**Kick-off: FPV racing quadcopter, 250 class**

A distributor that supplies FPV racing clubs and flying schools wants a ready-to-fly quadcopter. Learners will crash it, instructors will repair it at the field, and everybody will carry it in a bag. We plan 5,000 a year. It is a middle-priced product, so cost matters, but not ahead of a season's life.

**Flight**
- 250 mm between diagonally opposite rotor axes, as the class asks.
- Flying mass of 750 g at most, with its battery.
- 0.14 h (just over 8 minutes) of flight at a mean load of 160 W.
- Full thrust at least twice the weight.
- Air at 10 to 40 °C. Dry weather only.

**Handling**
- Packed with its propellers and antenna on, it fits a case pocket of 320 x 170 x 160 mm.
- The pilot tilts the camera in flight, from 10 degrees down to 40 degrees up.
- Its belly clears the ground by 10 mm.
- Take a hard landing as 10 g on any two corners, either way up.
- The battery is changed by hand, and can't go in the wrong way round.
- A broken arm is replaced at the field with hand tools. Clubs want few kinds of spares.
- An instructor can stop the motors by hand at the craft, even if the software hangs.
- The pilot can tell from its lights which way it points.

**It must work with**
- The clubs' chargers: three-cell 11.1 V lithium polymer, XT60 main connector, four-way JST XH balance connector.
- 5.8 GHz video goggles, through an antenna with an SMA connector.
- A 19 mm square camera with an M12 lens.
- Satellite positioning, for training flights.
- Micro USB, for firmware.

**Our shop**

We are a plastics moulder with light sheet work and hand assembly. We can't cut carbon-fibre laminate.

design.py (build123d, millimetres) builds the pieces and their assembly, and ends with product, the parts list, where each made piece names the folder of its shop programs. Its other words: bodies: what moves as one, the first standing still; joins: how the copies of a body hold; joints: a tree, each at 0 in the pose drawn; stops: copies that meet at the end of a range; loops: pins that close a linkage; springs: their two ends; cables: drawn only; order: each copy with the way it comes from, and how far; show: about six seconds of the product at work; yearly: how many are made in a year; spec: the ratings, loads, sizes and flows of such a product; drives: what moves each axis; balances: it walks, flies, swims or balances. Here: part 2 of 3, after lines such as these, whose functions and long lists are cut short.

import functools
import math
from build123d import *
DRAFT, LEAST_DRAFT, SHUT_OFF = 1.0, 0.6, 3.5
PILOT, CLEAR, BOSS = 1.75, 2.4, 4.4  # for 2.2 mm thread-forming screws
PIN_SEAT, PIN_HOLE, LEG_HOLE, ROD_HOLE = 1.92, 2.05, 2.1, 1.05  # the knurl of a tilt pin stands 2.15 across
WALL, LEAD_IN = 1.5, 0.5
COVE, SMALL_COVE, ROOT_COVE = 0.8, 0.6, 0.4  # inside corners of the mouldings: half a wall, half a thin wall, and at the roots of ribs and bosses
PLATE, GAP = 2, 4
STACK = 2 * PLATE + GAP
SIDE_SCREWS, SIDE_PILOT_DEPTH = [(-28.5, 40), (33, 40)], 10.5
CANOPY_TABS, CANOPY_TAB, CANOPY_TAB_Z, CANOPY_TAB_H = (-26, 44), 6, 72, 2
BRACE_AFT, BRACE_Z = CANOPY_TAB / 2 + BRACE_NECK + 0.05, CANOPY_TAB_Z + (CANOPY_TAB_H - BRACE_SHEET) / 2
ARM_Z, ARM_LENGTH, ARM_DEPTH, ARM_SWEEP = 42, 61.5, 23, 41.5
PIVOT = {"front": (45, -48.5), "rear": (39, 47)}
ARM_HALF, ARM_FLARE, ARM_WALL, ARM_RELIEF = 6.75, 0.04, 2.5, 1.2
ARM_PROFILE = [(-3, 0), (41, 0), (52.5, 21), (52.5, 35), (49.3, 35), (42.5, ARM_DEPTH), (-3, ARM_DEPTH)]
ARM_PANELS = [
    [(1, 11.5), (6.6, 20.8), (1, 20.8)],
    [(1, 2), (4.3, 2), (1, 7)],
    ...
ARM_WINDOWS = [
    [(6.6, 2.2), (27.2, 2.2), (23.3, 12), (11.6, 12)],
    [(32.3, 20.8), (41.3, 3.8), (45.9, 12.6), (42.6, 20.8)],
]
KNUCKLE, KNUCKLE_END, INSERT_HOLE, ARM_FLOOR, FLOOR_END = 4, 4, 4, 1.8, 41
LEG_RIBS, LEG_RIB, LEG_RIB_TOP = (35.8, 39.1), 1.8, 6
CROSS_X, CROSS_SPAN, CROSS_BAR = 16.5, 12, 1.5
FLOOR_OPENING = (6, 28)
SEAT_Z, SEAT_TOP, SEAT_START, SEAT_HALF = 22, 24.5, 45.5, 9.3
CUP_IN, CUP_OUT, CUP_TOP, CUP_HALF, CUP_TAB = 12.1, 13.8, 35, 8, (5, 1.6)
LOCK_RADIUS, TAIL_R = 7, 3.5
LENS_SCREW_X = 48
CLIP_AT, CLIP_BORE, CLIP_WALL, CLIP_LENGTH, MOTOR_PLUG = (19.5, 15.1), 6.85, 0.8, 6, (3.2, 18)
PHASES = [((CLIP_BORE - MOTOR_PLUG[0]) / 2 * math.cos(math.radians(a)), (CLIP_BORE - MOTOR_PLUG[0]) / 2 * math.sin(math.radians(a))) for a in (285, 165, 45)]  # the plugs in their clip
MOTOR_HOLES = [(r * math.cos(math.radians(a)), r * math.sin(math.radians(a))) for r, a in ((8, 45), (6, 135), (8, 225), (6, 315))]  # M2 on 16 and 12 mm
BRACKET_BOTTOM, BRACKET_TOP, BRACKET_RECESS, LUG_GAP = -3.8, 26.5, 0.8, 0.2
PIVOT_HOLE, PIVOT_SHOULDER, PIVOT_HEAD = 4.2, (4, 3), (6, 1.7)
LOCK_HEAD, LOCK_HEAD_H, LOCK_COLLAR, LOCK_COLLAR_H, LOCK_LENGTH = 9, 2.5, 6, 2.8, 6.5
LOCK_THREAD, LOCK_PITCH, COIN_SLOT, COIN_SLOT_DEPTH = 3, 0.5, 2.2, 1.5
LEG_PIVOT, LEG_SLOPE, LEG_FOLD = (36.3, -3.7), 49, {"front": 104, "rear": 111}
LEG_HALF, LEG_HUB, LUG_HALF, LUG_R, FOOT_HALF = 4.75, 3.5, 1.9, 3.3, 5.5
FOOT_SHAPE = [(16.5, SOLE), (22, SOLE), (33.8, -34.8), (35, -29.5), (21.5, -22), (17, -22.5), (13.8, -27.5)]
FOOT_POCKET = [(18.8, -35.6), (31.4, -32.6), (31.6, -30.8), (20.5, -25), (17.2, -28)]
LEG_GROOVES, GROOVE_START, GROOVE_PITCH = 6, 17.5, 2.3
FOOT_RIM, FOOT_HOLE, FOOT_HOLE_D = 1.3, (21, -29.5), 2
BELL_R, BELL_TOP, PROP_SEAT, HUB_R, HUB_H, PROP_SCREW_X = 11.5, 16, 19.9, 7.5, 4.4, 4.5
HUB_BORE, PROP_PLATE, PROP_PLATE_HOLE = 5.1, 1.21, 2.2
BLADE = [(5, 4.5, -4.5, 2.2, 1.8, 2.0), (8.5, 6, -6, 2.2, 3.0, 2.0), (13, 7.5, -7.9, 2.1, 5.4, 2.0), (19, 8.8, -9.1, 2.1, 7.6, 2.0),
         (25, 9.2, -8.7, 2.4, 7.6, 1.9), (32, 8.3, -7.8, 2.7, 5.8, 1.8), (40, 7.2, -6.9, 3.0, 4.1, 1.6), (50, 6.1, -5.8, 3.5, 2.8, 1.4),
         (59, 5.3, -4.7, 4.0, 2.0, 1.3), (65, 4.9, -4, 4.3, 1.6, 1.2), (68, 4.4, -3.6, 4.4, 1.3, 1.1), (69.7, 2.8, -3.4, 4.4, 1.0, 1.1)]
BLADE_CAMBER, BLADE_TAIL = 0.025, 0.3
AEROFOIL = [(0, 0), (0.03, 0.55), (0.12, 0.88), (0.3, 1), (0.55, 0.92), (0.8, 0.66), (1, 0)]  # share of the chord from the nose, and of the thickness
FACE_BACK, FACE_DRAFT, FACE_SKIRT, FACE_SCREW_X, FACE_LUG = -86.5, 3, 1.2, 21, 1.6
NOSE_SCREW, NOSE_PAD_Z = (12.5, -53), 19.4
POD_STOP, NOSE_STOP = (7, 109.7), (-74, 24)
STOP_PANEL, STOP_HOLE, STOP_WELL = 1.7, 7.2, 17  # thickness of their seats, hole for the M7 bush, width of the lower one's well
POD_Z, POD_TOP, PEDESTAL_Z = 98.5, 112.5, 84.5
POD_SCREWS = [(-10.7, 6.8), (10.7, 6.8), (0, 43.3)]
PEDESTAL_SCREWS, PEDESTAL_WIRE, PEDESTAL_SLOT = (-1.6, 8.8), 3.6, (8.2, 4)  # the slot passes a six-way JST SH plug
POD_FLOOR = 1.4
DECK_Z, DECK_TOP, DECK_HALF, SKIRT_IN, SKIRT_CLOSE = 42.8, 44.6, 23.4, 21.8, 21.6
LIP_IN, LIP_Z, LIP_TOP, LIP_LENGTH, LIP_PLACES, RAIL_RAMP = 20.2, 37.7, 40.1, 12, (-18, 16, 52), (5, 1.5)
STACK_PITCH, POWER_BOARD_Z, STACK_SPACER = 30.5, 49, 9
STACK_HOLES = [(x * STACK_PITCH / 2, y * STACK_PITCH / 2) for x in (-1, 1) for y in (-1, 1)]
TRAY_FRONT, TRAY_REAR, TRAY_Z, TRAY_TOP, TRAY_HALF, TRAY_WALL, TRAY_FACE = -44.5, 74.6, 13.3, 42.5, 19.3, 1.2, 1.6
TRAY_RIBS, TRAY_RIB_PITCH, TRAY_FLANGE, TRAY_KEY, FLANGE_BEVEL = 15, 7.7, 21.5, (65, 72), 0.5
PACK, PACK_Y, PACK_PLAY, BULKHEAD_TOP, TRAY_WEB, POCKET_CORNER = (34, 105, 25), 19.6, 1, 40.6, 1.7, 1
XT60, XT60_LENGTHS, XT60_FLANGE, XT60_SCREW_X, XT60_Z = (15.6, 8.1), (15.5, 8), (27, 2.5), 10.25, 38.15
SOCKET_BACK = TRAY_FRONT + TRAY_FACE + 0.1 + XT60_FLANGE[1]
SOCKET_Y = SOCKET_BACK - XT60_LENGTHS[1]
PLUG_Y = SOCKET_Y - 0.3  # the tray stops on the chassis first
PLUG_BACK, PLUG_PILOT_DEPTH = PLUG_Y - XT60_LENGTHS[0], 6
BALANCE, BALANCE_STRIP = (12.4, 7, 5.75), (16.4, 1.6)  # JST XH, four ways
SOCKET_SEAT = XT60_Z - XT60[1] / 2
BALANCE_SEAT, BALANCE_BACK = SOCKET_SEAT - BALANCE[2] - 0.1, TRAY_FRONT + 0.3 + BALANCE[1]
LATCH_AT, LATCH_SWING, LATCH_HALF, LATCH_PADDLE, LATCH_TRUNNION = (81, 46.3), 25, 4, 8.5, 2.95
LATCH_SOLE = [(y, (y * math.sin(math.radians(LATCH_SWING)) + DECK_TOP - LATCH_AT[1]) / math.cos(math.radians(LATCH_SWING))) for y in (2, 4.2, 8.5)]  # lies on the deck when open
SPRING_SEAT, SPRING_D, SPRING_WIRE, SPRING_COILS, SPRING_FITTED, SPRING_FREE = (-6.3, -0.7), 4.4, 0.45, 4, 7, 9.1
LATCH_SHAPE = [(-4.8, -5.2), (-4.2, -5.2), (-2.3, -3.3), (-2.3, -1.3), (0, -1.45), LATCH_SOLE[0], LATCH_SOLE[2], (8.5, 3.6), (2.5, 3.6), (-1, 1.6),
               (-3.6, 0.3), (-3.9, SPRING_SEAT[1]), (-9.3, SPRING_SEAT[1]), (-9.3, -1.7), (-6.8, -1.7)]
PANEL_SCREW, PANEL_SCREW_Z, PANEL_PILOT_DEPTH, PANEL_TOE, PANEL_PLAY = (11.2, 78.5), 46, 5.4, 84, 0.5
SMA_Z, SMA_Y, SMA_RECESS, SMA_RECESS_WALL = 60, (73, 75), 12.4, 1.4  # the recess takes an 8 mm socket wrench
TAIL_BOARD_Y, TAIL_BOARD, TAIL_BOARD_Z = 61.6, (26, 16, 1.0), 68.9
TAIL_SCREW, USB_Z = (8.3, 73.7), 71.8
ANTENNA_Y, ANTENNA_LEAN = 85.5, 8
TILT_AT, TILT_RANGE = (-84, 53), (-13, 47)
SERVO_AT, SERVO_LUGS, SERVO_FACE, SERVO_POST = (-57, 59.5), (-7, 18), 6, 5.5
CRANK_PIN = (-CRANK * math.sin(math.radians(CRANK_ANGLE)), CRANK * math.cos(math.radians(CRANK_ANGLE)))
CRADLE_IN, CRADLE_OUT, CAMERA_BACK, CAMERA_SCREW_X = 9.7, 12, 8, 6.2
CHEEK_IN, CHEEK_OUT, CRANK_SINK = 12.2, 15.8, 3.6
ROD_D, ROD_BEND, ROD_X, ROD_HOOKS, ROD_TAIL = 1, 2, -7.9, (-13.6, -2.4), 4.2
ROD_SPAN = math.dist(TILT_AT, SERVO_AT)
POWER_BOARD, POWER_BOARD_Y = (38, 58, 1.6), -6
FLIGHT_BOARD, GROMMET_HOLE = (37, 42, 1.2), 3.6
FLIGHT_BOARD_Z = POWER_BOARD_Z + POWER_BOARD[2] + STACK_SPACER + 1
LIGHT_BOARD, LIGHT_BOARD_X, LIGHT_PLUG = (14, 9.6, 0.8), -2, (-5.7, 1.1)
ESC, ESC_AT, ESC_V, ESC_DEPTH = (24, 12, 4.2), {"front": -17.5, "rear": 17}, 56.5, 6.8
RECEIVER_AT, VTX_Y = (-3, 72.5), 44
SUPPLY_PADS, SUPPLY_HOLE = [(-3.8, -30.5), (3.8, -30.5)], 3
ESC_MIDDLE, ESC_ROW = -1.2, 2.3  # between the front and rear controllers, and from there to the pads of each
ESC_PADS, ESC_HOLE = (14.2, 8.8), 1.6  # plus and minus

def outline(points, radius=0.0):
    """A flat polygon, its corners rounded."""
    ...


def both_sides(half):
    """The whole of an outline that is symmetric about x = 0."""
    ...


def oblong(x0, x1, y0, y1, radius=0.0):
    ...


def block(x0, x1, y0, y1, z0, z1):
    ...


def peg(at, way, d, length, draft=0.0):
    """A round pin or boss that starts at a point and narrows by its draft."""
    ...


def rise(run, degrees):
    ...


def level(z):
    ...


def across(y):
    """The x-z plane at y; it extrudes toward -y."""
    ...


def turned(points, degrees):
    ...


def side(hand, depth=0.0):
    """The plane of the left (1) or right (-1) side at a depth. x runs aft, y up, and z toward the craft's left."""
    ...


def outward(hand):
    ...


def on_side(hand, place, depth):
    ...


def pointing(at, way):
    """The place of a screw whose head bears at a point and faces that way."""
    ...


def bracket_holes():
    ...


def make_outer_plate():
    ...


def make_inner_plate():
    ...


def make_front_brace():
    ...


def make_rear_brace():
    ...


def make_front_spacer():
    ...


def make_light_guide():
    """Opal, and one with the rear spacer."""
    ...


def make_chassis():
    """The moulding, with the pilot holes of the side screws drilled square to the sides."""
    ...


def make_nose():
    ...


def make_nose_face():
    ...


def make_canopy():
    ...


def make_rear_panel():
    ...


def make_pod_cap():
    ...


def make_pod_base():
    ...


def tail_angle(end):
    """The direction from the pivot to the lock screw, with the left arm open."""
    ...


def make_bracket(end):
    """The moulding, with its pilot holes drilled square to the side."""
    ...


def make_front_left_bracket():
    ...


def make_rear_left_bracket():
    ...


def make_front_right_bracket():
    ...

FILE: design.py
def make_rear_right_bracket():
    return mirror(make_bracket("rear"), Plane.YZ)


def make_lock_screw():
    """A nylon patch on its thread keeps it from shaking loose"""
    with BuildPart() as part:
        with BuildSketch(Plane.XZ):
            top = LOCK_COLLAR_H + LOCK_HEAD_H
            add(outline(lock_profile(LOCK_THREAD / 2, top)))
        revolve(axis=Axis.Z)
        with Locations((0, 0, top)):
            Box(LOCK_HEAD, COIN_SLOT, 2 * COIN_SLOT_DEPTH, mode=Mode.SUBTRACT)
    return part.part


def lock_profile(shank, top):
    r = LOCK_HEAD / 2
    return [(0, -LOCK_LENGTH), (shank - 0.3, -LOCK_LENGTH), (shank, 0.3 - LOCK_LENGTH), (shank, 0), (LOCK_COLLAR / 2, 0), (LOCK_COLLAR / 2, LOCK_COLLAR_H),
            (r - 0.3, LOCK_COLLAR_H), (r, LOCK_COLLAR_H + 0.3), (r, top - 0.5), (r - 0.5, top), (0, top)]


def arm_half(x, inset=0.0):
    return ARM_HALF + ARM_FLARE * x - inset


def arm_plan(x0, x1, inset=0.0):
    return outline([(x0, -arm_half(x0, inset)), (x1, -arm_half(x1, inset)), (x1, arm_half(x1, inset)), (x0, arm_half(x0, inset))])


def through_arm(points, radius=0.0):
    """A shape of the arm's side view, drawn right through it."""
    return Solid.extrude((across(20) * outline(points, radius)).face(), (0, -40, 0))


UNDER_SEAT = [(SEAT_START, SEAT_Z), (SEAT_START - 1.6, -1), (60, -1), (60, SEAT_Z)]


def wire_way():
    """The room between the knuckles. No pin crosses it, so the wires pass through the hinge's axis; its mouth is flared."""
    half, root = arm_half(KNUCKLE_END, ARM_WALL) - 0.05, ARM_PROFILE[0][0]
    plan = [(-11, half + 0.5), (root, half + 0.4), (root + 1.5, half - 0.1), (KNUCKLE_END + 0.5, half - 0.2)]
    heights = [(-11, KNUCKLE - 0.2), (KNUCKLE_END + 1, KNUCKLE), (KNUCKLE_END + 1, ARM_DEPTH - KNUCKLE - 0.02), (-11, ARM_DEPTH - KNUCKLE + 0.15)]
    return Solid.extrude(outline(plan + [(x, -y) for x, y in reversed(plan)]).face(), (0, 0, ARM_DEPTH)) & through_arm(heights)


def arm_channel():
    return Solid.make_loft([(level(-1) * arm_plan(KNUCKLE_END + 0.2, 56, ARM_WALL + 0.15)).wire(), (level(36) * arm_plan(KNUCKLE_END - 0.2, 56, ARM_WALL - 0.25)).wire()])


def arm_hollow():
    """The room under the motor's seat."""
    walls = Solid.make_loft([(level(-1) * arm_plan(40, 56, ARM_WALL - 0.3)).wire(), (level(SEAT_Z) * arm_plan(40, 56, ARM_WALL)).wire()])
    return walls & through_arm(UNDER_SEAT)


def motor_room():
    return peg((ARM_LENGTH, 0, SEAT_TOP), (0, 0, 1), 2 * CUP_IN, 12, -DRAFT)


def make_arm():
    up = (0, 0, 1)
    with BuildPart() as part:
        plan = [(-3, 5.6), (-1, arm_half(-1)), (53, arm_half(53))]
        extrude(outline(plan + [(x, -y) for x, y in reversed(plan)]), CUP_TOP)
        add(through_arm(ARM_PROFILE), mode=Mode.INTERSECT)
        # The lattice of each wall: sunken panels and windows.
        web = Solid.extrude(arm_plan(-4, 54, ARM_RELIEF).face(), (0, 0, CUP_TOP))
        for panel in ARM_PANELS:
            add(through_arm(panel, 0.3) - web, mode=Mode.SUBTRACT)
        for window in ARM_WINDOWS:
            add(through_arm(window, 0.5), mode=Mode.SUBTRACT)
        # The channel: open upward, and downward under the motor's seat.
        above = [(0, ARM_FLOOR), (FLOOR_END, ARM_FLOOR), (FLOOR_END - 0.2, -1), UNDER_SEAT[1], UNDER_SEAT[0], (SEAT_START, SEAT_TOP), (60, SEAT_TOP), (60, 37), (0, 37)]
        add(arm_channel() & through_arm(above), mode=Mode.SUBTRACT)
        add(arm_hollow(), mode=Mode.SUBTRACT)
        # Crossed bars in the floor.
        with BuildSketch():
            add(arm_plan(*FLOOR_OPENING, ARM_WALL + 0.2))
            with Locations((CROSS_X, 0)):
                for way in (1, -1):
                    Rectangle(2 * CROSS_SPAN, CROSS_BAR, rotation=way * math.degrees(math.atan2(2 * arm_half(CROSS_X, ARM_WALL), CROSS_SPAN)), mode=Mode.SUBTRACT)
        extrude(amount=ARM_FLOOR, mode=Mode.SUBTRACT)
        # Tail for the lock screw's insert, and the round end of the lower knuckle; both lead the arm into the fork
        with BuildSketch(level(ARM_DEPTH - KNUCKLE)):
            SlotCenterPoint((-LOCK_RADIUS / 2 - 0.2, 0), (-LOCK_RADIUS, 0), 2 * TAIL_R)
        tail = extrude(amount=KNUCKLE, taper=LEAST_DRAFT, mode=Mode.PRIVATE)
        add(tail.solid().chamfer(LEAD_IN, None, tail.edges().group_by(Axis.Z)[-1]))
        r = KNUCKLE_END - 0.25
        add(turned_part([(0, 0), (r - LEAD_IN, 0), (r, LEAD_IN), (r, KNUCKLE), (0, KNUCKLE)]))
        add(wire_way(), mode=Mode.SUBTRACT)
        add(peg((-LOCK_RADIUS, 0, ARM_DEPTH - KNUCKLE), up, INSERT_HOLE, KNUCKLE), mode=Mode.SUBTRACT)
        add(peg((0, 0, 0), up, INSERT_HOLE, ARM_DEPTH), mode=Mode.SUBTRACT)
        # Lug of the leg, narrowed at its tip to enter the leg's fork.
        x, z = LEG_PIVOT
        with BuildSketch(Plane.XZ):
            with Locations((x, z)):
                Circle(LUG_R)
            add(outline([(x - LUG_R, z - 0.1), (x + LUG_R, z - 0.1), (x + LUG_R + 0.2, 0.5), (x - LUG_R - 0.5, 0.5)]))
            with Locations((x, z)):
                Circle(LEG_HOLE / 2, mode=Mode.SUBTRACT)
        lug = extrude(amount=LUG_HALF + 1, both=True, mode=Mode.PRIVATE)
        tip = both_sides([(LUG_HALF - LEAD_IN, z - LUG_R - 0.2), (LUG_HALF, z - LUG_R + 0.9), (LUG_HALF, 1)])
        add(lug & Solid.extrude((Plane.YZ.offset(x - 5) * outline(tip)).face(), (10, 0, 0)))
        # Ribs from wall to wall take the landing: the pull of the lug and the push of the leg's shoulder
        for x in LEG_RIBS:
            extrude(level(ARM_FLOOR) * arm_plan(x - LEG_RIB / 2, x + LEG_RIB / 2, ARM_WALL - 0.4), LEG_RIB_TOP - ARM_FLOOR, taper=LEAST_DRAFT)
        # Seat of the motor, and the bumper at its tip.
        add(motor_room(), mode=Mode.SUBTRACT)
        with BuildSketch(level(SEAT_Z)):
            with Locations((ARM_LENGTH, 0)):
                Circle(CUP_OUT)
            add(outline([(51, -arm_half(51, 0.1)), (ARM_LENGTH, -SEAT_HALF - 0.7), (77, -CUP_HALF + 0.6), (77, CUP_HALF - 0.6), (ARM_LENGTH, SEAT_HALF + 0.7), (51, arm_half(51, 0.1))]), mode=Mode.INTERSECT)
        extrude(amount=SEAT_TOP - SEAT_Z)
        bumper = peg((ARM_LENGTH, 0, SEAT_Z), up, 2 * CUP_OUT, CUP_TOP - SEAT_Z, LEAST_DRAFT) - peg((ARM_LENGTH, 0, SEAT_TOP), up, 2 * CUP_IN - 0.2, 12, -LEAST_DRAFT)
        add(bumper & Solid.extrude_taper((level(SEAT_TOP) * oblong(ARM_LENGTH + 5, 80, -CUP_HALF, CUP_HALF)).face(), (0, 0, CUP_TOP - SEAT_TOP), DRAFT))
        tip, (width, drop) = ARM_LENGTH + CUP_OUT, CUP_TAB
        extrude(level(SEAT_Z) * oblong(tip - 2, tip - 0.3, -width / 2, width / 2), -drop, taper=5)
        with BuildSketch(level(SEAT_Z)):
            with Locations((ARM_LENGTH, 0)):
                Circle(3)
                with Locations(*MOTOR_HOLES):
                    Circle(1.1)
                with Locations((0, SEAT_HALF + 0.7), (0, -SEAT_HALF - 0.7)):
                    Rectangle(3, 2)  # notches for a guard's tabs
            with Locations((LENS_SCREW_X, 0)):
                Circle(CLEAR / 2)
        extrude(amount=SEAT_TOP - SEAT_Z, mode=Mode.SUBTRACT)
    return part.part


def leg_channel():
    """The hollow in the leg's underside, which ends in the fork."""
    half = LUG_HALF + 0.02
    shape = [(-8, -30), (29.8, -30), (29.4, 0.4), (4.6, 1.6), (4.4, 8), (-8, 8)]
    taper = Solid.extrude((Plane.YZ.offset(-9) * outline(both_sides([(half + 0.35, -30), (half - 0.05, 8)]))).face(), (40, 0, 0))
    return taper & through_arm(shape)


def foot_groove(height=3):
    """The groove between the rims on top of the foot."""
    toe, ankle = (Vector(point) for point in turned(FOOT_SHAPE[3:5], LEG_SLOPE))
    along, half = (toe - ankle).normalized(), FOOT_HALF - FOOT_RIM
    top = Plane((ankle.X, 0, ankle.Y), x_dir=(along.X, 0, along.Y), z_dir=(-along.Y, 0, along.X))
    return Solid.extrude((top.offset(-FOOT_RIM) * oblong(-1.2, (toe - ankle).length + 2, 0.15 - half, half - 0.15)).face(), (0, 0, height))


def make_leg():
    """x runs down the shank."""
    grooves = [GROOVE_START + k * GROOVE_PITCH for k in range(LEG_GROOVES)]
    back, belly = (lambda x: 4.3 - 0.06 * x), (lambda x: 0.015 * x - LEG_HUB)
    notched = lambda edge, way: [(x + dx, edge(x + dx) - way * deep) for x in grooves for dx, deep in ((-0.6, 0), (-0.4, 0.5), (0.4, 0.5), (0.6, 0))]
    shoulder = turned([(FLOOR_END - LEG_PIVOT[0], -LEG_PIVOT[1]), (1, -LEG_PIVOT[1])], LEG_SLOPE)
    with BuildPart() as part:
        with BuildSketch(Plane.XZ):
            add(outline([(0, belly(0)), *notched(belly, -1), (33, belly(33)), (33, back(33)), *reversed(notched(back, 1)), (5, back(5)), *shoulder, (-1, 1)]))
            Circle(LEG_HUB)
        extrude(amount=LEG_HALF, both=True, taper=LEAST_DRAFT)
        extrude(Plane.XZ * outline(turned(FOOT_SHAPE, LEG_SLOPE), 2.2), FOOT_HALF, both=True, taper=LEAST_DRAFT)
        for hand in (1, -1):
            extrude(across(hand * FOOT_HALF) * outline(turned(FOOT_POCKET, LEG_SLOPE), 0.9), 4.2, dir=(0, -hand, 0), taper=3, mode=Mode.SUBTRACT)
            for x in grooves[:-1]:
                add(block(x - 0.5, x + 0.5, hand * (LEG_HALF - 0.4), hand * (LEG_HALF + 0.2), -5, 5), mode=Mode.SUBTRACT)
        add(leg_channel(), mode=Mode.SUBTRACT)
        add(foot_groove(), mode=Mode.SUBTRACT)
        x, z = turned([FOOT_HOLE], LEG_SLOPE)[0]
        add(peg((x, -6, z), (0, 1, 0), FOOT_HOLE_D, 12), mode=Mode.SUBTRACT)
        add(peg((0, -6, 0), (0, 1, 0), LEG_HOLE, 12), mode=Mode.SUBTRACT)
        with BuildSketch(across(LEG_HALF)):
            RegularPolygon(4.1 / 2, 6, major_radius=False)  # traps the M2 nut
        extrude(amount=1.3, mode=Mode.SUBTRACT)
    return part.part


def make_arm_lens():
    """About its screw; z = 0 is the rim, on which the light board lies."""
    shape = [(-9, 0), (6, 0), (5.8, -4.5), (-1.5, -14), (-4.5, -14), (-8.6, -5)]
    with BuildPart() as part:
        extrude(oblong(-9, 6, -5.3, 5.3, 1), -14, taper=2)
        add(through_arm([(x * 1.1, z) if z > -1 else (x, z) for x, z in shape]), mode=Mode.INTERSECT)
        room = Solid.extrude_taper(oblong(-7.8, 4.8, -4.1, 4.1, 0.6).face(), (0, 0, -12.8), 2)
        add(room & through_arm([(-9, 1), (6, 1), (4.7, -4), (-2.1, -12.8), (-3.7, -12.8), (-7.5, -4.6)]), mode=Mode.SUBTRACT)
        add(peg((0, 0, 0), (0, 0, -1), BOSS, 14, -DRAFT) & through_arm([(-9, 0), (6, 0), (5.2, -4.3), (-1.8, -13.4), (-4, -13.4)]))
        add(peg((0, 0, 0), (0, 0, -1), PILOT, 8), mode=Mode.SUBTRACT)
    return part.part


def camber_line(row, lift=0.0):
    """Points along a section of the blade, from its nose; lift is 1 on its back and -1 on its face."""
    r, lead, trail, height, rise, thick = row
    points = []
    for share, fat in AEROFOIL:
        arch = 4 * BLADE_CAMBER * (lead - trail) * share * (1 - share) * min(1, (r - 5) / 10)
        points.append(Vector(r, lead + (trail - lead) * share, height + rise * (0.5 - share) + arch + lift * (thick * fat + BLADE_TAIL * share ** 2) / 2))
    return points


def blade_section(row):
    """One curve from the tail over the back, round the nose and along the face."""
    points = camber_line(row, 1)[:0:-1] + camber_line(row, -1)
    steps = [math.sqrt(share) for share, _ in AEROFOIL]
    return Wire([Edge.make_spline(points, parameters=[1 - step for step in steps[:0:-1]] + [1 + step for step in steps]), Edge.make_line(points[-1], points[0])])


def make_anticlockwise_propeller():
    with BuildPart() as part:
        add(peg((0, 0, HUB_H / 2), (0, 0, 1), 2 * HUB_R, HUB_H / 2, DRAFT))
        add(peg((0, 0, HUB_H / 2), (0, 0, -1), 2 * HUB_R, HUB_H / 2, DRAFT))
        blade = Solid.make_loft([blade_section(row) for row in BLADE])
        with PolarLocations(0, 2):
            add(blade)
        with BuildSketch():
            Circle(HUB_BORE / 2)  # on the motor's 5 mm pilot
            with PolarLocations(PROP_SCREW_X, 2):
                Circle(1.1)
        extrude(amount=HUB_H, mode=Mode.SUBTRACT)
    return part.part


def make_clockwise_propeller():
    return mirror(make_anticlockwise_propeller(), Plane.XZ)


def make_propeller_plate():
    with BuildPart() as part:
        with BuildSketch():
            Circle(HUB_R)
            with Locations((0, 0), (PROP_SCREW_X, 0), (-PROP_SCREW_X, 0)):
                Circle(PROP_PLATE_HOLE / 2, mode=Mode.SUBTRACT)
        extrude(amount=PROP_PLATE)
    return part.part


# ---------------------------------------------------------------- camera drive and battery

def moulded_cradle():
    """About the tilt axis."""
    back = CAMERA_BACK + WALL
    with BuildPart() as part:
        add(block(-CRADLE_OUT, CRADLE_OUT, CAMERA_BACK, back, -9.5, 9.5))
        for hand, top in ((1, [(-3.5, 3.5), (CAMERA_BACK, 9.5), (back, 9.5)]), (-1, [(-5.4, 9), (-5.4, 13), (-3.8, 14.5), (back, 14.8)])):
            wall = Solid.extrude_taper((across(back) * oblong(hand * (CRADLE_IN - 0.1), hand * CRADLE_OUT, -12, 16)).face(), (0, -16, 0), LEAST_DRAFT)
            shape = [(back, -9.5), (CAMERA_BACK, -9.5), (-3.5, -3.5), *top]
            add(wall & Solid.extrude((Plane.YZ.offset(-15) * outline(shape)).face(), (30, 0, 0)))
            add(peg((hand * CAMERA_SCREW_X, CAMERA_BACK, 0), (0, 1, 0), 2.2, WALL), mode=Mode.SUBTRACT)
        extrude(across(back) * oblong(-4, 4, -7.5, -3, 1), WALL, mode=Mode.SUBTRACT)
    return part.part


def crank_mouth():
    return Vector(rise(CAMERA_BACK + WALL - CRANK_PIN[0], LEAST_DRAFT) - CRADLE_OUT, *CRANK_PIN)


def make_camera_cradle():
    """The moulding, with its bearings drilled to a close fit. The crank's hole is countersunk, so that the pushrod's bends can be worked through it."""
    with BuildPart() as part:
        add(moulded_cradle())
        add(peg((-15, 0, 0), (1, 0, 0), PIN_HOLE, 30), mode=Mode.SUBTRACT)
        add(peg(crank_mouth(), (1, 0, 0), ROD_HOLE, 3), mode=Mode.SUBTRACT)
        add(peg(crank_mouth() - (0.2, 0, 0), (1, 0, 0), CRANK_SINK + 0.4, CRANK_SINK / 2, 45), mode=Mode.SUBTRACT)
    return part.part


def rod_corners():
    """The pushrod lies in its x-y plane, from the cradle's hook to the servo's."""
    return [(ROD_HOOKS[0], ROD_TAIL, 0), (ROD_HOOKS[0], 0, 0), (ROD_X, 0, 0), (ROD_X, ROD_SPAN, 0), (ROD_HOOKS[1], ROD_SPAN, 0), (ROD_HOOKS[1], ROD_SPAN + ROD_TAIL, 0)]


def make_pushrod():
    with BuildPart() as part:
        with BuildLine() as path:
            FilletPolyline(*rod_corners(), radius=ROD_BEND)
        with BuildSketch(Plane(rod_corners()[0], z_dir=(0, -1, 0))):
            Circle(ROD_D / 2)
        sweep(path=path.line)
    return part.part


def socket_notch():
    """For the balance socket and, over it, the XT60 socket."""
    narrow, wide = BALANCE[0] / 2 + 0.1, XT60[0] / 2 + 0.05
    return outline(both_sides([(narrow, BALANCE_SEAT), (narrow + 0.35, SOCKET_SEAT), (wide, SOCKET_SEAT), (wide + 0.45, TRAY_TOP)]))


def tray_pocket(x0, x1, y0, y1):
    """A room from the tray's rim down to its floor, coved in all its corners."""
    with BuildPart() as part:
        extrude(level(TRAY_TOP) * oblong(x0, x1, y0, y1, POCKET_CORNER), TRAY_Z + TRAY_WALL - TRAY_TOP, taper=LEAST_DRAFT)
        fillet(part.faces().sort_by(Axis.Z)[0].edges(), SMALL_COVE)
    return part.part


def over_tray():
    """All that lies over the tray's rim. It bevels the flanges, so that they clear the coves of the chassis."""
    low = TRAY_TOP - FLANGE_BEVEL
    section = outline(both_sides([(TRAY_FLANGE - FLANGE_BEVEL, TRAY_TOP), (TRAY_FLANGE, low), (50, low), (50, 70)]))
    return Solid.extrude((across(100) * section).face(), (0, -200, 0))


def make_battery_tray():
    floor, depth, (run, drop) = TRAY_Z + TRAY_WALL, TRAY_TOP - TRAY_Z, RAIL_RAMP
    with BuildPart() as part:
        extrude(level(TRAY_TOP) * oblong(-TRAY_HALF, TRAY_HALF, TRAY_FRONT, TRAY_REAR, 2), -depth, taper=LEAST_DRAFT)
        for k in range(TRAY_RIBS):
            y = (TRAY_FRONT + TRAY_REAR) / 2 + (k - (TRAY_RIBS - 1) / 2) * TRAY_RIB_PITCH
            extrude(level(TRAY_TOP) * oblong(-TRAY_HALF - 0.7, TRAY_HALF + 0.7, y - 2, y + 2), -depth - TRAY_WALL, taper=LEAST_DRAFT)
        # Flanges, ramped at the front. The keys under their rear ends meet the lips if the tray is offered the wrong way round
        plan = [(TRAY_HALF - 1, TRAY_FRONT + 0.6), (TRAY_FLANGE, TRAY_FRONT + 5), (TRAY_FLANGE, TRAY_REAR - 2), (TRAY_HALF - 1, TRAY_REAR - 0.6)]
        toe, thin = TRAY_FRONT + 3, LIP_TOP + drop - 0.1
        profile = [(TRAY_FRONT, thin), (toe, thin), (toe + run, LIP_TOP), (TRAY_REAR, LIP_TOP), (TRAY_REAR, TRAY_TOP), (TRAY_FRONT, TRAY_TOP)]
        add(Solid.extrude((level(LIP_Z) * outline(both_sides(plan))).face(), (0, 0, 10)) & Solid.extrude((Plane.YZ.offset(-30) * outline(profile)).face(), (60, 0, 0)))
        extrude(level(LIP_TOP) * oblong(-TRAY_FLANGE, TRAY_FLANGE, *TRAY_KEY), LIP_Z - LIP_TOP, taper=DRAFT)
        inside, front, rear = TRAY_HALF - TRAY_WALL, TRAY_FRONT + TRAY_FACE, TRAY_REAR - TRAY_WALL
        extrude(level(TRAY_TOP) * oblong(-inside, inside, front, rear, POCKET_CORNER), BALANCE_SEAT - TRAY_TOP, taper=LEAST_DRAFT, mode=Mode.SUBTRACT)
        # A bulkhead parts the cells from the sockets' terminals; the leads pass at its sides
        aft, lean = PACK_Y - PACK[1] / 2 - PACK_PLAY, rise(TRAY_TOP - floor, LEAST_DRAFT)
        wall = Solid.extrude_taper((level(floor) * oblong(-inside, inside, aft - TRAY_WEB, aft)).face(), (0, 0, BULKHEAD_TOP - floor), LEAST_DRAFT)
        add(wall & Solid.extrude((across(aft + 1) * outline(both_sides([(6.8, BALANCE_SEAT), (6.5, BULKHEAD_TOP)]))).face(), (0, -4, 0)))
        # Ribs carry the sockets. The XT60's flange lies between the front wall and the outer ribs, the balance socket's strip between the inner ones and the bulkhead
        start, inner, outer = TRAY_FRONT + 0.8, XT60[0] / 2 - 0.2, XT60_FLANGE[0] / 2 - 1
        step = [(start, BALANCE_SEAT), (BALANCE_BACK - 0.05, BALANCE_SEAT), (BALANCE_BACK - 0.15, SOCKET_SEAT), (start, SOCKET_SEAT)]
        post = [(SOCKET_BACK + 0.05, SOCKET_SEAT), step[2], (BALANCE_BACK - 0.25, XT60_Z + 2), (SOCKET_BACK + 0.15, XT60_Z + 2)]
        for x, half, shape in ((0, inside, step), (outer, TRAY_WEB / 2, post), (-outer, TRAY_WEB / 2, post)):
            extrude(Plane.YZ.offset(x) * outline(shape), half, both=True)
        # The room of the cells, and the pockets between the ribs
        web = TRAY_WEB / 2 - lean
        pockets = [tray_pocket(x0, x1, front, aft - TRAY_WEB + lean) for x0, x1 in ((web, inner - web), (inner + web, outer - web), (outer + web, inside))]
        add([tray_pocket(-inside, inside, aft - lean, rear), *pockets, *[pocket.mirror(Plane.YZ) for pocket in pockets]], mode=Mode.SUBTRACT)
        extrude(across(BALANCE_BACK) * socket_notch(), BALANCE[1] + 1, mode=Mode.SUBTRACT)
        add(over_tray(), mode=Mode.SUBTRACT)
    return part.part


def make_battery_latch():
    """The tray lifts the hook by its ramp; a pull on the tray draws it shut. The paddle is pressed at either side of the antenna."""
    (root, _), (tip, top) = LATCH_SOLE[1], LATCH_SHAPE[7]
    with BuildPart() as part:
        extrude(Plane.YZ * outline(LATCH_SHAPE), LATCH_HALF, both=True, taper=LEAST_DRAFT)
        extrude(Plane.YZ * outline([*LATCH_SOLE[1:], (tip, top), (root, top)]), LATCH_PADDLE, both=True, taper=LEAST_DRAFT)
        for hand in (1, -1):
            extrude(outline([(hand * (LATCH_HALF - 1), tip + 0.3), (hand * 9.5, tip - 2), (hand * 9.5, tip + 0.3)]), 5, mode=Mode.SUBTRACT)
            add(peg((0, 0, 0), (hand, 0, 0), LATCH_TRUNNION, 7.5, LEAST_DRAFT))
        add(peg(Vector(0, *SPRING_SEAT) - (0, 0, 0.3), (0, 0, 1), 3, 1.3, 15))
    return part.part


def make_latch_spring():
    with BuildPart() as part:
        with BuildSketch():
            Circle(SPRING_D / 2)
            Circle(SPRING_D / 2 - SPRING_WIRE, mode=Mode.SUBTRACT)
        extrude(amount=SPRING_FITTED)
    return part.part


# ---------------------------------------------------------------- boards

def bare_board(size, centre, holes, d, radius=2):
    with BuildPart() as part:
        with BuildSketch():
            with Locations(centre):
                RectangleRounded(*size[:2], radius)
            with Locations(*holes):
                Circle(d / 2, mode=Mode.SUBTRACT)
        extrude(amount=size[2])
    return part.part


def make_power_board():
    with BuildPart() as part:
        add(bare_board(POWER_BOARD, (0, POWER_BOARD_Y), STACK_HOLES, CLEAR))
        with Locations(*SUPPLY_PADS):
            Hole(SUPPLY_HOLE / 2)
        with Locations(*[(hand * x, ESC_MIDDLE + aft * ESC_ROW) for x in ESC_PADS for hand in (1, -1) for aft in (1, -1)]):
            Hole(ESC_HOLE / 2)
    return part.part


def make_flight_controller():
    return bare_board(FLIGHT_BOARD, (0, 0), STACK_HOLES, GROMMET_HOLE)


def make_light_board():
    return bare_board(LIGHT_BOARD, (LIGHT_BOARD_X, 0), [(0, 0)], CLEAR, 1)


def make_tail_board():
    return bare_board(TAIL_BOARD, (0, 0), [(hand * TAIL_SCREW[0], TAIL_SCREW[1] - TAIL_BOARD_Z) for hand in (1, -1)], CLEAR, 1)


# ---------------------------------------------------------------- bought parts

def turned_part(profile):
    with BuildPart() as part:
        with BuildSketch(Plane.XZ):
            add(outline(profile))
        revolve(axis=Axis.Z)
    return part.part


def make_tube(bore, d, z0, z1):
    return turned_part([(bore / 2, z0), (d / 2, z0), (d / 2, z1), (bore / 2, z1)])


def make_tapping_screw(length):
    """2.2 mm pan head, cross recess."""
    with BuildPart() as part:
        add(turned_part([(0, -length), (0.2, -length), (1.1, 1.76 - length), (1.1, 0), (2.1, 0), (2.1, 1.06), (1.4, 1.83), (0, 1.83)]))
        with Locations((0, 0, 1.83)):
            Box(2.2, 0.5, 1.8, mode=Mode.SUBTRACT)
            Box(0.5, 2.2, 1.8, mode=Mode.SUBTRACT)
    return part.part


def make_socket_screw(d, length, head, height, key, button=False):
    crown = [(head / 2, 0.15 * height), (head * 0.44, 0.5 * height), (head * 0.26, height)] if button else [(head / 2, height - 0.2), (head / 2 - 0.15, height)]
    with BuildPart() as part:
        add(turned_part([(0, -length), (d * 0.38, -length), (d / 2, d * 0.12 - length), (d / 2, 0), (head / 2, 0), *crown, (0, height)]))
        with BuildSketch(level(height)):
            RegularPolygon(key / 2, 6, major_radius=False)
        extrude(amount=-0.6 * height, mode=Mode.SUBTRACT)
    return part.part


def make_shoulder_screw():
    """M3, with a low head; about the face under its head."""
    (d, length), (head, height) = PIVOT_SHOULDER, PIVOT_HEAD
    tip = -length - KNUCKLE + 0.2
    with BuildPart() as part:
        add(turned_part([(0, tip), (1.15, tip), (1.5, tip + 0.35), (1.5, -length), (d / 2, -length), (d / 2, 0), (head / 2, 0), (head / 2, height - 0.4), (head / 2 - 0.4, height), (0, height)]))
        with BuildSketch(level(height)):
            RegularPolygon(1, 6, major_radius=False)
        extrude(amount=-height, mode=Mode.SUBTRACT)
    return part.part


def make_nut(d, flats, height):
    with BuildPart() as part:
        with BuildSketch():
            RegularPolygon(flats / 2, 6, major_radius=False)
            Circle(d / 2, mode=Mode.SUBTRACT)
        extrude(amount=height)
    return part.part


def make_motor_stator():
    """Base, bearing tube and twelve teeth of an 1806 outrunner."""
    with BuildPart() as part:
        add(turned_part([(2.5, 0), (10.3, 0), (11.2, 1.5), (11.2, 3.4), (3.5, 3.4), (3.5, 6), (4.6, 6), (4.6, 12), (3.5, 12), (3.5, 13), (2.5, 13),
                         (2.5, 10.5), (2, 10.5), (2, 3.7), (2.5, 3.7)]))
        with BuildSketch(level(6)):
            with PolarLocations(6.4, 12):
                Rectangle(4.2, 1.2)
            with PolarLocations(8.5, 12):
                Rectangle(0.8, 3.4)
        extrude(amount=6)
        for x, y in MOTOR_HOLES:
            add(peg((x, y, 0), (0, 0, 1), 2, 3.4), mode=Mode.SUBTRACT)
    return part.part


def make_motor_winding():
    with BuildPart() as part:
        add(make_tube(9.4, 11, 4.2, 5))
        with PolarLocations(0, 12):
            add(Solid.extrude((Plane.YZ.offset(5) * oblong(-1.2, 1.2, 4.8, 13.2, 1)).face(), (3, 0, 0)) - block(4, 9, -0.6, 0.6, 6, 12))
    return part.part


def make_motor_bell():
    """Bell with fourteen magnets, propeller seat, shaft and clip."""
    with BuildPart() as part:
        add(turned_part([(0, 0.3), (1, 0.3), (1, 0.7), (1.7, 0.7), (1.7, 1.15), (0.98, 1.15), (0.98, 13.05), (1.6, 13.05), (1.6, 14.4), (10.6, 14.4), (10.6, 4),
                         (BELL_R, 4), (BELL_R, BELL_TOP), (10.6, BELL_TOP), (10.2, 15.4), (6.4, 16.4), (6.4, PROP_SEAT), (2.5, PROP_SEAT), (2.5, PROP_SEAT + 3),
                         (1, PROP_SEAT + 3), (1, PROP_SEAT + HUB_H), (0, PROP_SEAT + HUB_H)]))
        with BuildSketch(level(5.5)):
            with PolarLocations(10, 14):
                Rectangle(1.5, 3.4)
        extrude(amount=7)
        with BuildSketch(level(14)):
            Circle(10)
            Circle(6.8, mode=Mode.SUBTRACT)
            with PolarLocations(8, 6):
                Rectangle(6, 1.6, mode=Mode.SUBTRACT)
        extrude(amount=3, mode=Mode.SUBTRACT)
        for hand in (1, -1):
            add(peg((hand * PROP_SCREW_X, 0, PROP_SEAT), (0, 0, -1), 2, 5.2), mode=Mode.SUBTRACT)
    return part.part


def make_camera():
    """19 mm case with an M12 lens, about the tilt axis."""
    with BuildPart() as part:
        extrude(across(CAMERA_BACK) * oblong(-9.5, 9.5, -9.5, 9.5, 1.5), 9)
        lens = turned_part([(0, 0), (7, 0), (7, 5), (6, 5), (6, 11.5), (6.6, 12), (6.6, 16.4), (6, 17), (4.6, 17), (4.2, 16.2), (2.8, 16.2), (1.6, 16.8), (0, 17)])
        add(lens.moved(Rot(90, 0, 0)))
        for hand in (1, -1):
            add(peg((hand * CAMERA_SCREW_X, CAMERA_BACK, 0), (0, -1, 0), 2, 4.5), mode=Mode.SUBTRACT)
    return part.part


def make_servo():
    """About its output, which points to -x; lug holes 25 mm apart."""
    with BuildPart() as part:
        add(block(-1.2, 17.8, -4.3, 15.3, -4.4, 4.4))
        add(block(SERVO_FACE - 1.5, SERVO_FACE, SERVO_LUGS[0] - 2.3, SERVO_LUGS[1] + 2.3, -4.4, 4.4))
        add(peg((-1.2, 0, 0), (-1, 0, 0), 7, 1.2))
        add(peg((-2.4, 0, 0), (1, 0, 0), 3.9, 3), mode=Mode.SUBTRACT)
        for y in SERVO_LUGS:
            add(peg((SERVO_FACE, y, 0), (-1, 0, 0), CLEAR, 1.5), mode=Mode.SUBTRACT)
    return part.part

def make_servo_horn():
    with BuildPart() as part:
        add(peg((0.5, 0, 0), (-1, 0, 0), 3.8, 3))
        add(peg((-2.5, 0, 0), (-1, 0, 0), 6, 3.4))
        with BuildSketch(Plane.YZ.offset(-5.9)):
            SlotCenterPoint((CRANK_PIN[0] / 2, CRANK_PIN[1] / 2), CRANK_PIN, 3.8)
            with Locations(CRANK_PIN):
                Circle(ROD_HOLE / 2, mode=Mode.SUBTRACT)
        extrude(amount=1.5)
    return part.part


def make_xt60(male):
    """Flanged XT60 halves, each about its mating face; the male has the shroud."""
    half, high, way = XT60[0] / 2, XT60[1] / 2, -1 if male else 1
    keyed = lambda inset: outline([(inset - half, inset - high), (half - 2.4, inset - high), (half - inset, 2.4 - high), (half - inset, high - 2.4), (half - 2.4, high - inset), (inset - half, high - inset)])
    with BuildPart() as part:
        length = XT60_LENGTHS[not male]
        extrude(Plane.XZ * keyed(0), length, dir=(0, way, 0))
        if male:
            extrude(Plane.XZ * keyed(0.9), 7.4, mode=Mode.SUBTRACT)
            chamfer(part.faces().sort_by(Axis.Y)[-1].inner_wires()[0].edges(), 0.3)
        else:
            extrude(Plane.XZ * keyed(1.05), 7)
            chamfer(part.faces().sort_by(Axis.Y)[0].edges(), LEAD_IN)
        with BuildSketch(across(way * length)):
            RectangleRounded(XT60_FLANGE[0], XT60[1], 1)
            with Locations((XT60_SCREW_X, 0), (-XT60_SCREW_X, 0)):
                Circle(CLEAR / 2, mode=Mode.SUBTRACT)
        extrude(amount=XT60_FLANGE[1], dir=(0, -way, 0))
        for x in (-3.6, 3.6):
            add(peg((x, way * length, 0), (0, way, 0), 4, 3.5 if male else 2))
    return part.part


def make_balance_socket():
    """About the foot of its solder strip; its mouth faces -y."""
    (width, depth, height), (length, thick) = BALANCE, BALANCE_STRIP
    with BuildPart() as part:
        add(block(-width / 2, width / 2, -depth, 0, 0, height))
        add(block(0.8 - width / 2, width / 2 - 0.8, -depth, -1.8, 0.8, height - 0.8), mode=Mode.SUBTRACT)
        add(block(-length / 2, length / 2, 0, thick, 0, height))
        with GridLocations(2.5, 0, 4, 1):
            add(block(-0.3, 0.3, 1 - depth, 0, 2, 2.6))
    return part.part


def make_unit(length, width, height, radius=1.0):
    with BuildPart() as part:
        with BuildSketch():
            RectangleRounded(length, width, radius)
        extrude(amount=height)
    return part.part


def make_video_transmitter():
    with BuildPart() as part:
        add(make_unit(22, 28, 1))
        add(block(-9, 9, -11, 11, 1, 4.5))
        add(block(-6.5, 6.5, -3, 3, -1, 0))
        with GridLocations(2.4, 0, 5, 1):
            add(block(-0.5, 0.5, -1, 0.5, -1.5, -1))  # channel switches
    return part.part


def make_satellite_receiver():
    with BuildPart() as part:
        add(make_unit(25, 26, 2.4))
        add(make_unit(22, 22, 4, 2).moved(Pos(0, 0, 2.4)))  # ceramic patch
    return part.part


def make_grommet(bore, groove, flange, thickness):
    """For a sheet that lies from z = 0 to its thickness."""
    return turned_part([(d / 2, z) for d, z in ((bore, -1), (flange, -1), (flange, 0), (groove, 0), (groove, thickness), (flange, thickness), (flange, thickness + 1), (bore, thickness + 1))])


def make_cable_clip():
    """Its cables run along x; its pad faces +y."""
    r = CLIP_BORE / 2
    with BuildPart() as part:
        with BuildSketch(Plane.YZ):
            Circle(r + CLIP_WALL - 0.1)
            add(oblong(r - 1.2, r + CLIP_WALL, -3, 3))
            Circle(r, mode=Mode.SUBTRACT)
            add(oblong(-r - 1, 0, -0.4, 0.4), mode=Mode.SUBTRACT)
        extrude(amount=CLIP_LENGTH / 2, both=True)
    return part.part


def make_motor_plug():
    d, length = MOTOR_PLUG
    with BuildPart() as part:
        with BuildSketch(Plane.YZ):
            with Locations(*PHASES):
                Circle(d / 2)
            add(outline(PHASES))
        extrude(amount=length / 2, both=True)
    return part.part


def make_stop_button():
    """About the face that bears on the inside of its panel; z points to the finger."""
    with BuildPart() as part:
        add(turned_part([(0, -7), (4.5, -7), (4.5, 0), (3.5, 0), (3.5, 4), (2.5, 4), (2.5, 6), (0, 6)]))
        for hand in (1, -1):
            add(block(hand * 2.2, hand * 2.8, -1, 1, -11, -7))
    return part.part


def make_sma_jack():
    with BuildPart() as part:
        add(make_nut(3, 8, 2).moved(Pos(0, 0, -2)))
        add(peg((0, 0, -5), (0, 0, 1), 3.6, 5))
        add(peg((0, 0, 0), (0, 0, 1), 6.35, 8.5))
    return part.part


def make_antenna_elbow():
    """Right-angle SMA plug; z points to its jack."""
    with BuildPart() as part:
        Box(6.4, 7, 7)
        add(make_nut(6.35, 8, 5).moved(Pos(0, 0, 3.5)))
        add(peg((0, 0, 3.5), (0, 0, 1), 7, 0.4))
        add(peg((0, 0, 0), (0, math.cos(math.radians(ANTENNA_LEAN)), math.sin(math.radians(ANTENNA_LEAN))), 5.6, 6))
    return part.part


def make_antenna():
    with BuildPart() as part:
        add(turned_part([(0, 6), (2.7, 6), (2.7, 17), (2.1, 19), (2.4, 21), (2.4, 27), (2, 28), (2, 57.5), (4, 58.5), (4.6, 61), (12, 63), (16.2, 66), (16.9, 68.3),
                         (14, 78), (12.6, 79.3), (0, 79.6)]))
    return part.part


# ---------------------------------------------------------------- places

CORNERS = [("front left", "front", 1), ("front right", "front", -1), ("rear left", "rear", 1), ("rear right", "rear", -1)]
PROP_ANGLES = [40, 149, 138.5, 45]
STOWED = [(hand * (ARM_SWEEP if end == "rear" else -ARM_SWEEP) - angle + 90) % 180 - 90 for (_, end, hand), angle in zip(CORNERS, PROP_ANGLES)]  # blades along their arms
UP, DOWN, AFT, AHEAD = Vector(0, 0, 1), Vector(0, 0, -1), Vector(0, 1, 0), Vector(0, -1, 0)


def arm_place(end, hand):
    heading = tail_angle(end) - 180
    return Pos(hand * PIVOT[end][0], PIVOT[end][1], ARM_Z) * Rot(0, 0, heading if hand > 0 else 180 - heading)


ARMS = [arm_place(end, hand) for _, end, hand in CORNERS]
PIVOTS = [Pos(arm.position) for arm in ARMS]
MOTORS = [arm * Pos(ARM_LENGTH, 0, SEAT_TOP) for arm in ARMS]
ROTORS = [Pos(motor.position) * Rot(0, 0, angle) for motor, angle in zip(MOTORS, PROP_ANGLES)]
PROPS = [rotor * Pos(0, 0, PROP_SEAT) for rotor in ROTORS]
LEGS = [arm * Pos(LEG_PIVOT[0], 0, LEG_PIVOT[1]) * Rot(0, LEG_SLOPE, 0) for arm in ARMS]
LOCKS = [arm * Pos(-LOCK_RADIUS, 0, BRACKET_TOP - BRACKET_RECESS) for arm in ARMS]
LENSES = [arm * Pos(LENS_SCREW_X, 0, SEAT_Z - LIGHT_BOARD[2]) for arm in ARMS]
BUNDLES = [arm * Pos(CLIP_AT[0], arm_half(CLIP_AT[0], ARM_WALL) - CLIP_WALL - CLIP_BORE / 2, CLIP_AT[1]) * Rot(0, 0, math.degrees(math.atan(ARM_FLARE))) for arm in ARMS]
PIVOT_ENDS = [Pos(0, 0, ARM_DEPTH), Rot(180, 0, 0)]
TILT, SERVO, LATCH = Pos(0, *TILT_AT), Pos(0, *SERVO_AT), Pos(0, *LATCH_AT)
ROD = TILT * Pos(0, *CRANK_PIN) * Rot(math.degrees(math.atan2(SERVO_AT[1] - TILT_AT[1], SERVO_AT[0] - TILT_AT[0])), 0, 0)
TAIL = Location(Plane((0, TAIL_BOARD_Y - TAIL_BOARD[2], TAIL_BOARD_Z), x_dir=(-1, 0, 0), z_dir=AFT))
STOP_BUTTONS = [Pos(0, *POD_STOP), Pos(0, *NOSE_STOP) * Rot(180, 0, 0)]
SIDES = (1, -1)


def layer(hand, depth, thickness, place=(0, 0)):
    """The place of a flat piece that lies in a side, from a depth inward."""
    return Location(side(hand, depth + (thickness if hand > 0 else 0))) * Pos(*place)


if __name__ == "__main__":
    outer_plate, inner_plate, light_guide = make_outer_plate(), make_inner_plate(), make_light_guide()
    arm, leg, lens, lock_screw, light_board = make_arm(), make_leg(), make_arm_lens(), make_lock_screw(), make_light_board()
    anticlockwise, clockwise, prop_plate = make_anticlockwise_propeller(), make_clockwise_propeller(), make_propeller_plate()
    stator, winding, bell, bearing = make_motor_stator(), make_motor_winding(), make_motor_bell(), make_tube(2, 5, 0, 2.5)
    screw, long_screw, bracket_screw, stack_screw = (make_tapping_screw(length) for length in (6.5, 9.5, 13, 19))
    m2_screw, pivot_screw, front_spacer = make_socket_screw(2, 5, 3.8, 2, 1.5), make_shoulder_screw(), make_front_spacer()
    m2_button_screw = make_socket_screw(2, 10, 3.5, 1.1, 1.3, True)
    leg_nut, insert = make_nut(2, 4, 1.6), make_tube(3, INSERT_HOLE, -KNUCKLE, 0)
    stack_spacer, pin = make_tube(CLEAR, 4.5, 0, STACK_SPACER), turned_part([(0, 0), (0.8, 0), (1, 0.2), (1, 5.8), (0.8, 6), (0, 6)])
    grommet = make_grommet(2.2, GROMMET_HOLE, 4.8, FLIGHT_BOARD[2])
    esc, button, stop_nut, clip, motor_plug = make_unit(*ESC), make_stop_button(), make_nut(7, 9, 2), make_cable_clip(), make_motor_plug()
    assembly = Compound(children=[
        make_chassis(),  # Chassis-1
        *[layer(hand, 0, PLATE) * outer_plate for hand in SIDES],  # Outer plate
        *[layer(hand, PLATE + GAP, PLATE) * inner_plate for hand in SIDES],  # Inner plate
        *[layer(hand, STACK / 2, 0) * light_guide for hand in SIDES],  # Light guide
        *[layer(hand, STACK / 2, 0) * front_spacer for hand in SIDES],  # Front spacer
        Pos(0, CANOPY_TABS[0] + BRACE_AFT, BRACE_Z) * make_front_brace(),  # Front brace-1
        Pos(0, CANOPY_TABS[1] + BRACE_AFT, BRACE_Z) * make_rear_brace(),  # Rear brace-1
        make_nose(),  # Nose-1
        make_nose_face(),  # Nose face-1
        make_canopy(),  # Canopy-1
        make_rear_panel(),  # Rear panel-1
        make_pod_base(),  # Pod base-1
        make_pod_cap(),  # Pod cap-1
        PIVOTS[0] * make_front_left_bracket(),  # Front left bracket-1
        PIVOTS[1] * make_front_right_bracket(),  # Front right bracket-1
        PIVOTS[2] * make_rear_left_bracket(),  # Rear left bracket-1
        PIVOTS[3] * make_rear_right_bracket(),  # Rear right bracket-1
        *[place * arm for place in ARMS],  # Arm
        *[place * lock_screw for place in LOCKS],  # Lock screw
        *[place * leg for place in LEGS],  # Leg
        *[place * lens for place in LENSES],  # Arm lens
        *[place * Pos(0, 0, LIGHT_BOARD[2]) * Rot(180, 0, 0) * light_board for place in LENSES],  # Light board
        PROPS[0] * anticlockwise,  # Front left propeller-1
        PROPS[1] * clockwise,  # Front right propeller-1
        PROPS[2] * clockwise,  # Rear left propeller-1
        PROPS[3] * anticlockwise,  # Rear right propeller-1
        *[place * Pos(0, 0, HUB_H) * prop_plate for place in PROPS],  # Propeller plate
        *[place * stator for place in MOTORS],  # Motor stator
        *[place * winding for place in MOTORS],  # Motor winding
        *[place * Pos(0, 0, z) * bearing for place in MOTORS for z in (1.2, 10.5)],  # Motor bearing
        *[place * bell for place in ROTORS],  # Motor bell
        TILT * make_camera_cradle(),  # Camera cradle-1
        TILT * make_camera(),  # Camera-1
        *[TILT * pointing((hand * (CRADLE_IN + 0.1), 0, 0), (hand, 0, 0)) * pin for hand in SIDES],  # Tilt pin
        SERVO * make_servo(),  # Servo-1
        SERVO * make_servo_horn(),  # Servo horn-1
        ROD * make_pushrod(),  # Pushrod-1
        make_battery_tray(),  # Battery tray-1
        Pos(0, PACK_Y, TRAY_Z + TRAY_WALL) * make_unit(*PACK, 2),  # Battery-1
        Pos(0, SOCKET_Y, XT60_Z) * make_xt60(False),  # Battery socket-1
        Pos(0, PLUG_Y, XT60_Z) * make_xt60(True),  # Battery plug-1
        Pos(0, BALANCE_BACK, BALANCE_SEAT) * make_balance_socket(),  # Balance socket-1
        LATCH * make_battery_latch(),  # Battery latch-1
        LATCH * Pos(0, *SPRING_SEAT) * make_latch_spring(),  # Latch spring-1
        Pos(0, 0, POWER_BOARD_Z) * make_power_board(),  # Power board-1
        Pos(0, 0, FLIGHT_BOARD_Z) * make_flight_controller(),  # Flight controller-1
        TAIL * make_tail_board(),  # Tail board-1
        *[place * button for place in STOP_BUTTONS],  # Stop button
        *[place * Pos(0, 0, STOP_PANEL) * stop_nut for place in STOP_BUTTONS],  # Stop nut
        *[layer(hand, ESC_DEPTH - ESC[2], ESC[2], (ESC_AT[end], ESC_V)) * esc for _, end, hand in CORNERS],  # Speed controller
        layer(1, STACK, 4, RECEIVER_AT) * make_unit(20, 12, 4),  # Radio receiver-1
        Pos(0, VTX_Y, DECK_TOP) * make_video_transmitter(),  # Video transmitter-1
        Pos(0, 26.5, POD_Z + POD_FLOOR) * make_satellite_receiver(),  # Satellite receiver-1
        pointing((0, SMA_Y[0], SMA_Z), AFT) * make_sma_jack(),  # Antenna jack-1
        pointing((0, SMA_Y[1], SMA_Z), AFT) * make_nut(6.35, 8, 1.6),  # Jack nut-1
        Pos(0, ANTENNA_Y, SMA_Z) * Rot(90, 0, 0) * make_antenna_elbow(),  # Antenna elbow-1
        Pos(0, ANTENNA_Y, SMA_Z) * Rot(ANTENNA_LEAN, 0, 0) * make_antenna(),  # Antenna-1
        *[pointing(on_side(hand, place, STACK), -outward(hand)) * bracket_screw for hand in SIDES for place in bracket_holes()],  # Bracket screw
        *[pointing(on_side(hand, place, 0), outward(hand)) * screw for hand in SIDES for place in SIDE_SCREWS],  # Side screw
        *[pointing((hand * NOSE_SCREW[0], NOSE_SCREW[1], NOSE_PAD_Z - WALL), DOWN) * screw for hand in SIDES],  # Nose screw
        *[pointing((hand * XT60_SCREW_X, PLUG_BACK, XT60_Z), AHEAD) * screw for hand in SIDES],  # Plug screw
        *[pointing((hand * FACE_SCREW_X, FACE_BACK + FACE_LUG, TILT_AT[1]), AFT) * screw for hand in SIDES],  # Face screw
        *[pointing((x, y, POD_Z), DOWN) * screw for x, y in POD_SCREWS],  # Pod screw
        *[pointing((0, y, PEDESTAL_Z - 2.4), DOWN) * long_screw for y in PEDESTAL_SCREWS],  # Pedestal screw
        *[pointing((hand * PANEL_SCREW[0], PANEL_SCREW[1], PANEL_SCREW_Z), DOWN) * screw for hand in SIDES],  # Panel screw
        *[pointing((hand * TAIL_SCREW[0], TAIL_BOARD_Y - TAIL_BOARD[2], TAIL_SCREW[1]), AHEAD) * screw for hand in SIDES],  # Tail board screw
        *[SERVO * pointing((SERVO_FACE - 1.5, y, 0), (-1, 0, 0)) * screw for y in SERVO_LUGS],  # Servo screw
        *[place * Pos(LENS_SCREW_X, 0, SEAT_TOP) * long_screw for place in ARMS],  # Lens screw
        *[Pos(x, y, FLIGHT_BOARD_Z + FLIGHT_BOARD[2] + 1) * stack_screw for x, y in STACK_HOLES],  # Stack screw
        *[Pos(x, y, POWER_BOARD_Z + POWER_BOARD[2]) * stack_spacer for x, y in STACK_HOLES],  # Stack spacer
        *[Pos(x, y, FLIGHT_BOARD_Z) * grommet for x, y in STACK_HOLES],  # Grommet
        *[TILT * pointing((hand * CAMERA_SCREW_X, CAMERA_BACK + WALL, 0), AFT) * m2_screw for hand in SIDES],  # Camera screw
        *[place * pointing((x, y, SEAT_Z - SEAT_TOP), DOWN) * m2_screw for place in MOTORS for x, y in MOTOR_HOLES],  # Motor screw, thread lock
        *[place * Pos(hand * PROP_SCREW_X, 0, HUB_H + PROP_PLATE) * m2_button_screw for place in PROPS for hand in SIDES],  # Propeller screw, thread lock
        *[place * pointing((0, -LEG_HALF, 0), AHEAD) * m2_button_screw for place in LEGS],  # Leg screw, thread lock
        *[place * Pos(0, LEG_HALF - 1.3, 0) * Rot(-90, 0, 0) * leg_nut for place in LEGS],  # Leg nut
        *[place * end * Pos(0, 0, PIVOT_SHOULDER[1]) * pivot_screw for place in ARMS for end in PIVOT_ENDS],  # Pivot screw, thread lock
        *[place * end * insert for place in ARMS for end in PIVOT_ENDS],  # Pivot insert
        *[place * Pos(-LOCK_RADIUS, 0, ARM_DEPTH) * insert for place in ARMS],  # Lock insert
        *[place * clip for place in BUNDLES],  # Cable clip
        *[place * motor_plug for place in BUNDLES],  # Motor plug
    ])


# ---------------------------------------------------------------- wiring

SUPPLY_WIRE, ESC_WIRE, PHASE_WIRE, LIGHT_WIRE, LIGHT_CORE, AERIAL_WIRE = 3.6, 2.3, 1.8, 1.5, 0.7, 0.8  # 2.5, 0.75 and 0.5 mm2 in silicone; three of AWG 30; coaxial
LANES = (11.9, 13.8, 15.7, 17.5)  # the three phases and the light's lead pass a hinge one over the other, at these heights in the arm
# The service loop inside the body and its way out through the sleeve, as (aft, depth); then the way past the hinge's axis, in a left arm.
LOOP = {"front": [(-34.5, 4.7), (-35.5, 14.7), (-48.1, 14.7), (-49.3, 8)], "rear": [(34.7, 4.7), (34.5, 17), (48.8, 17), (43.4, 2)]}
HINGE_WAY = {"front": [(1.2, 0.2), (1.5, 0.19)], "rear": [(0.9, 0.8), (1.2, 0.77)]}


def lead(d, finish, *runs):
    """A cable. Each run lists corner points (body, place), and is bent to a little over three diameters at each; between two runs the cable hangs free."""
    through = []
    for run in runs:
        points = [Vector(place) for _, place in run]
        ways = [(b - a).normalized() for a, b in zip(points, points[1:])]
        through.append((run[0][0], points[0], ways[0]))
        for (body, _), corner, before, after in zip(run[1:], points[1:], ways, ways[1:]):
            reach = max(3.1 * d * math.tan(math.radians(before.get_angle(after)) / 2), 1)
            entry = corner - before * reach
            through += [(body, entry, before)] * ((entry - through[-1][1]).dot(before) > 0.4) + [(body, corner + after * reach, after)]
        through.append((run[-1][0], points[-1], ways[-1]))
    return {"d": d, "finish": finish, "through": [[body, [round(v, 3) for v in at], [round(v, 4) for v in way]] for body, at, way in through]}


def cores(cable, d, *finishes):
    """The thin wires that lie side by side along a cable's way."""
    def shifted(angle):
        for body, at, way in cable["through"]:
            beside = Vector(way).cross(UP).normalized().rotate(Axis((0, 0, 0), way), angle)
            yield [body, [round(v, 3) for v in Vector(at) + beside * (cable["d"] - d) / 2], way]
    return [{"d": d, "finish": finish, "through": list(shifted(360 * k / len(finishes)))} for k, finish in enumerate(finishes)]


def fixed(*points):
    return [("frame", point) for point in points]
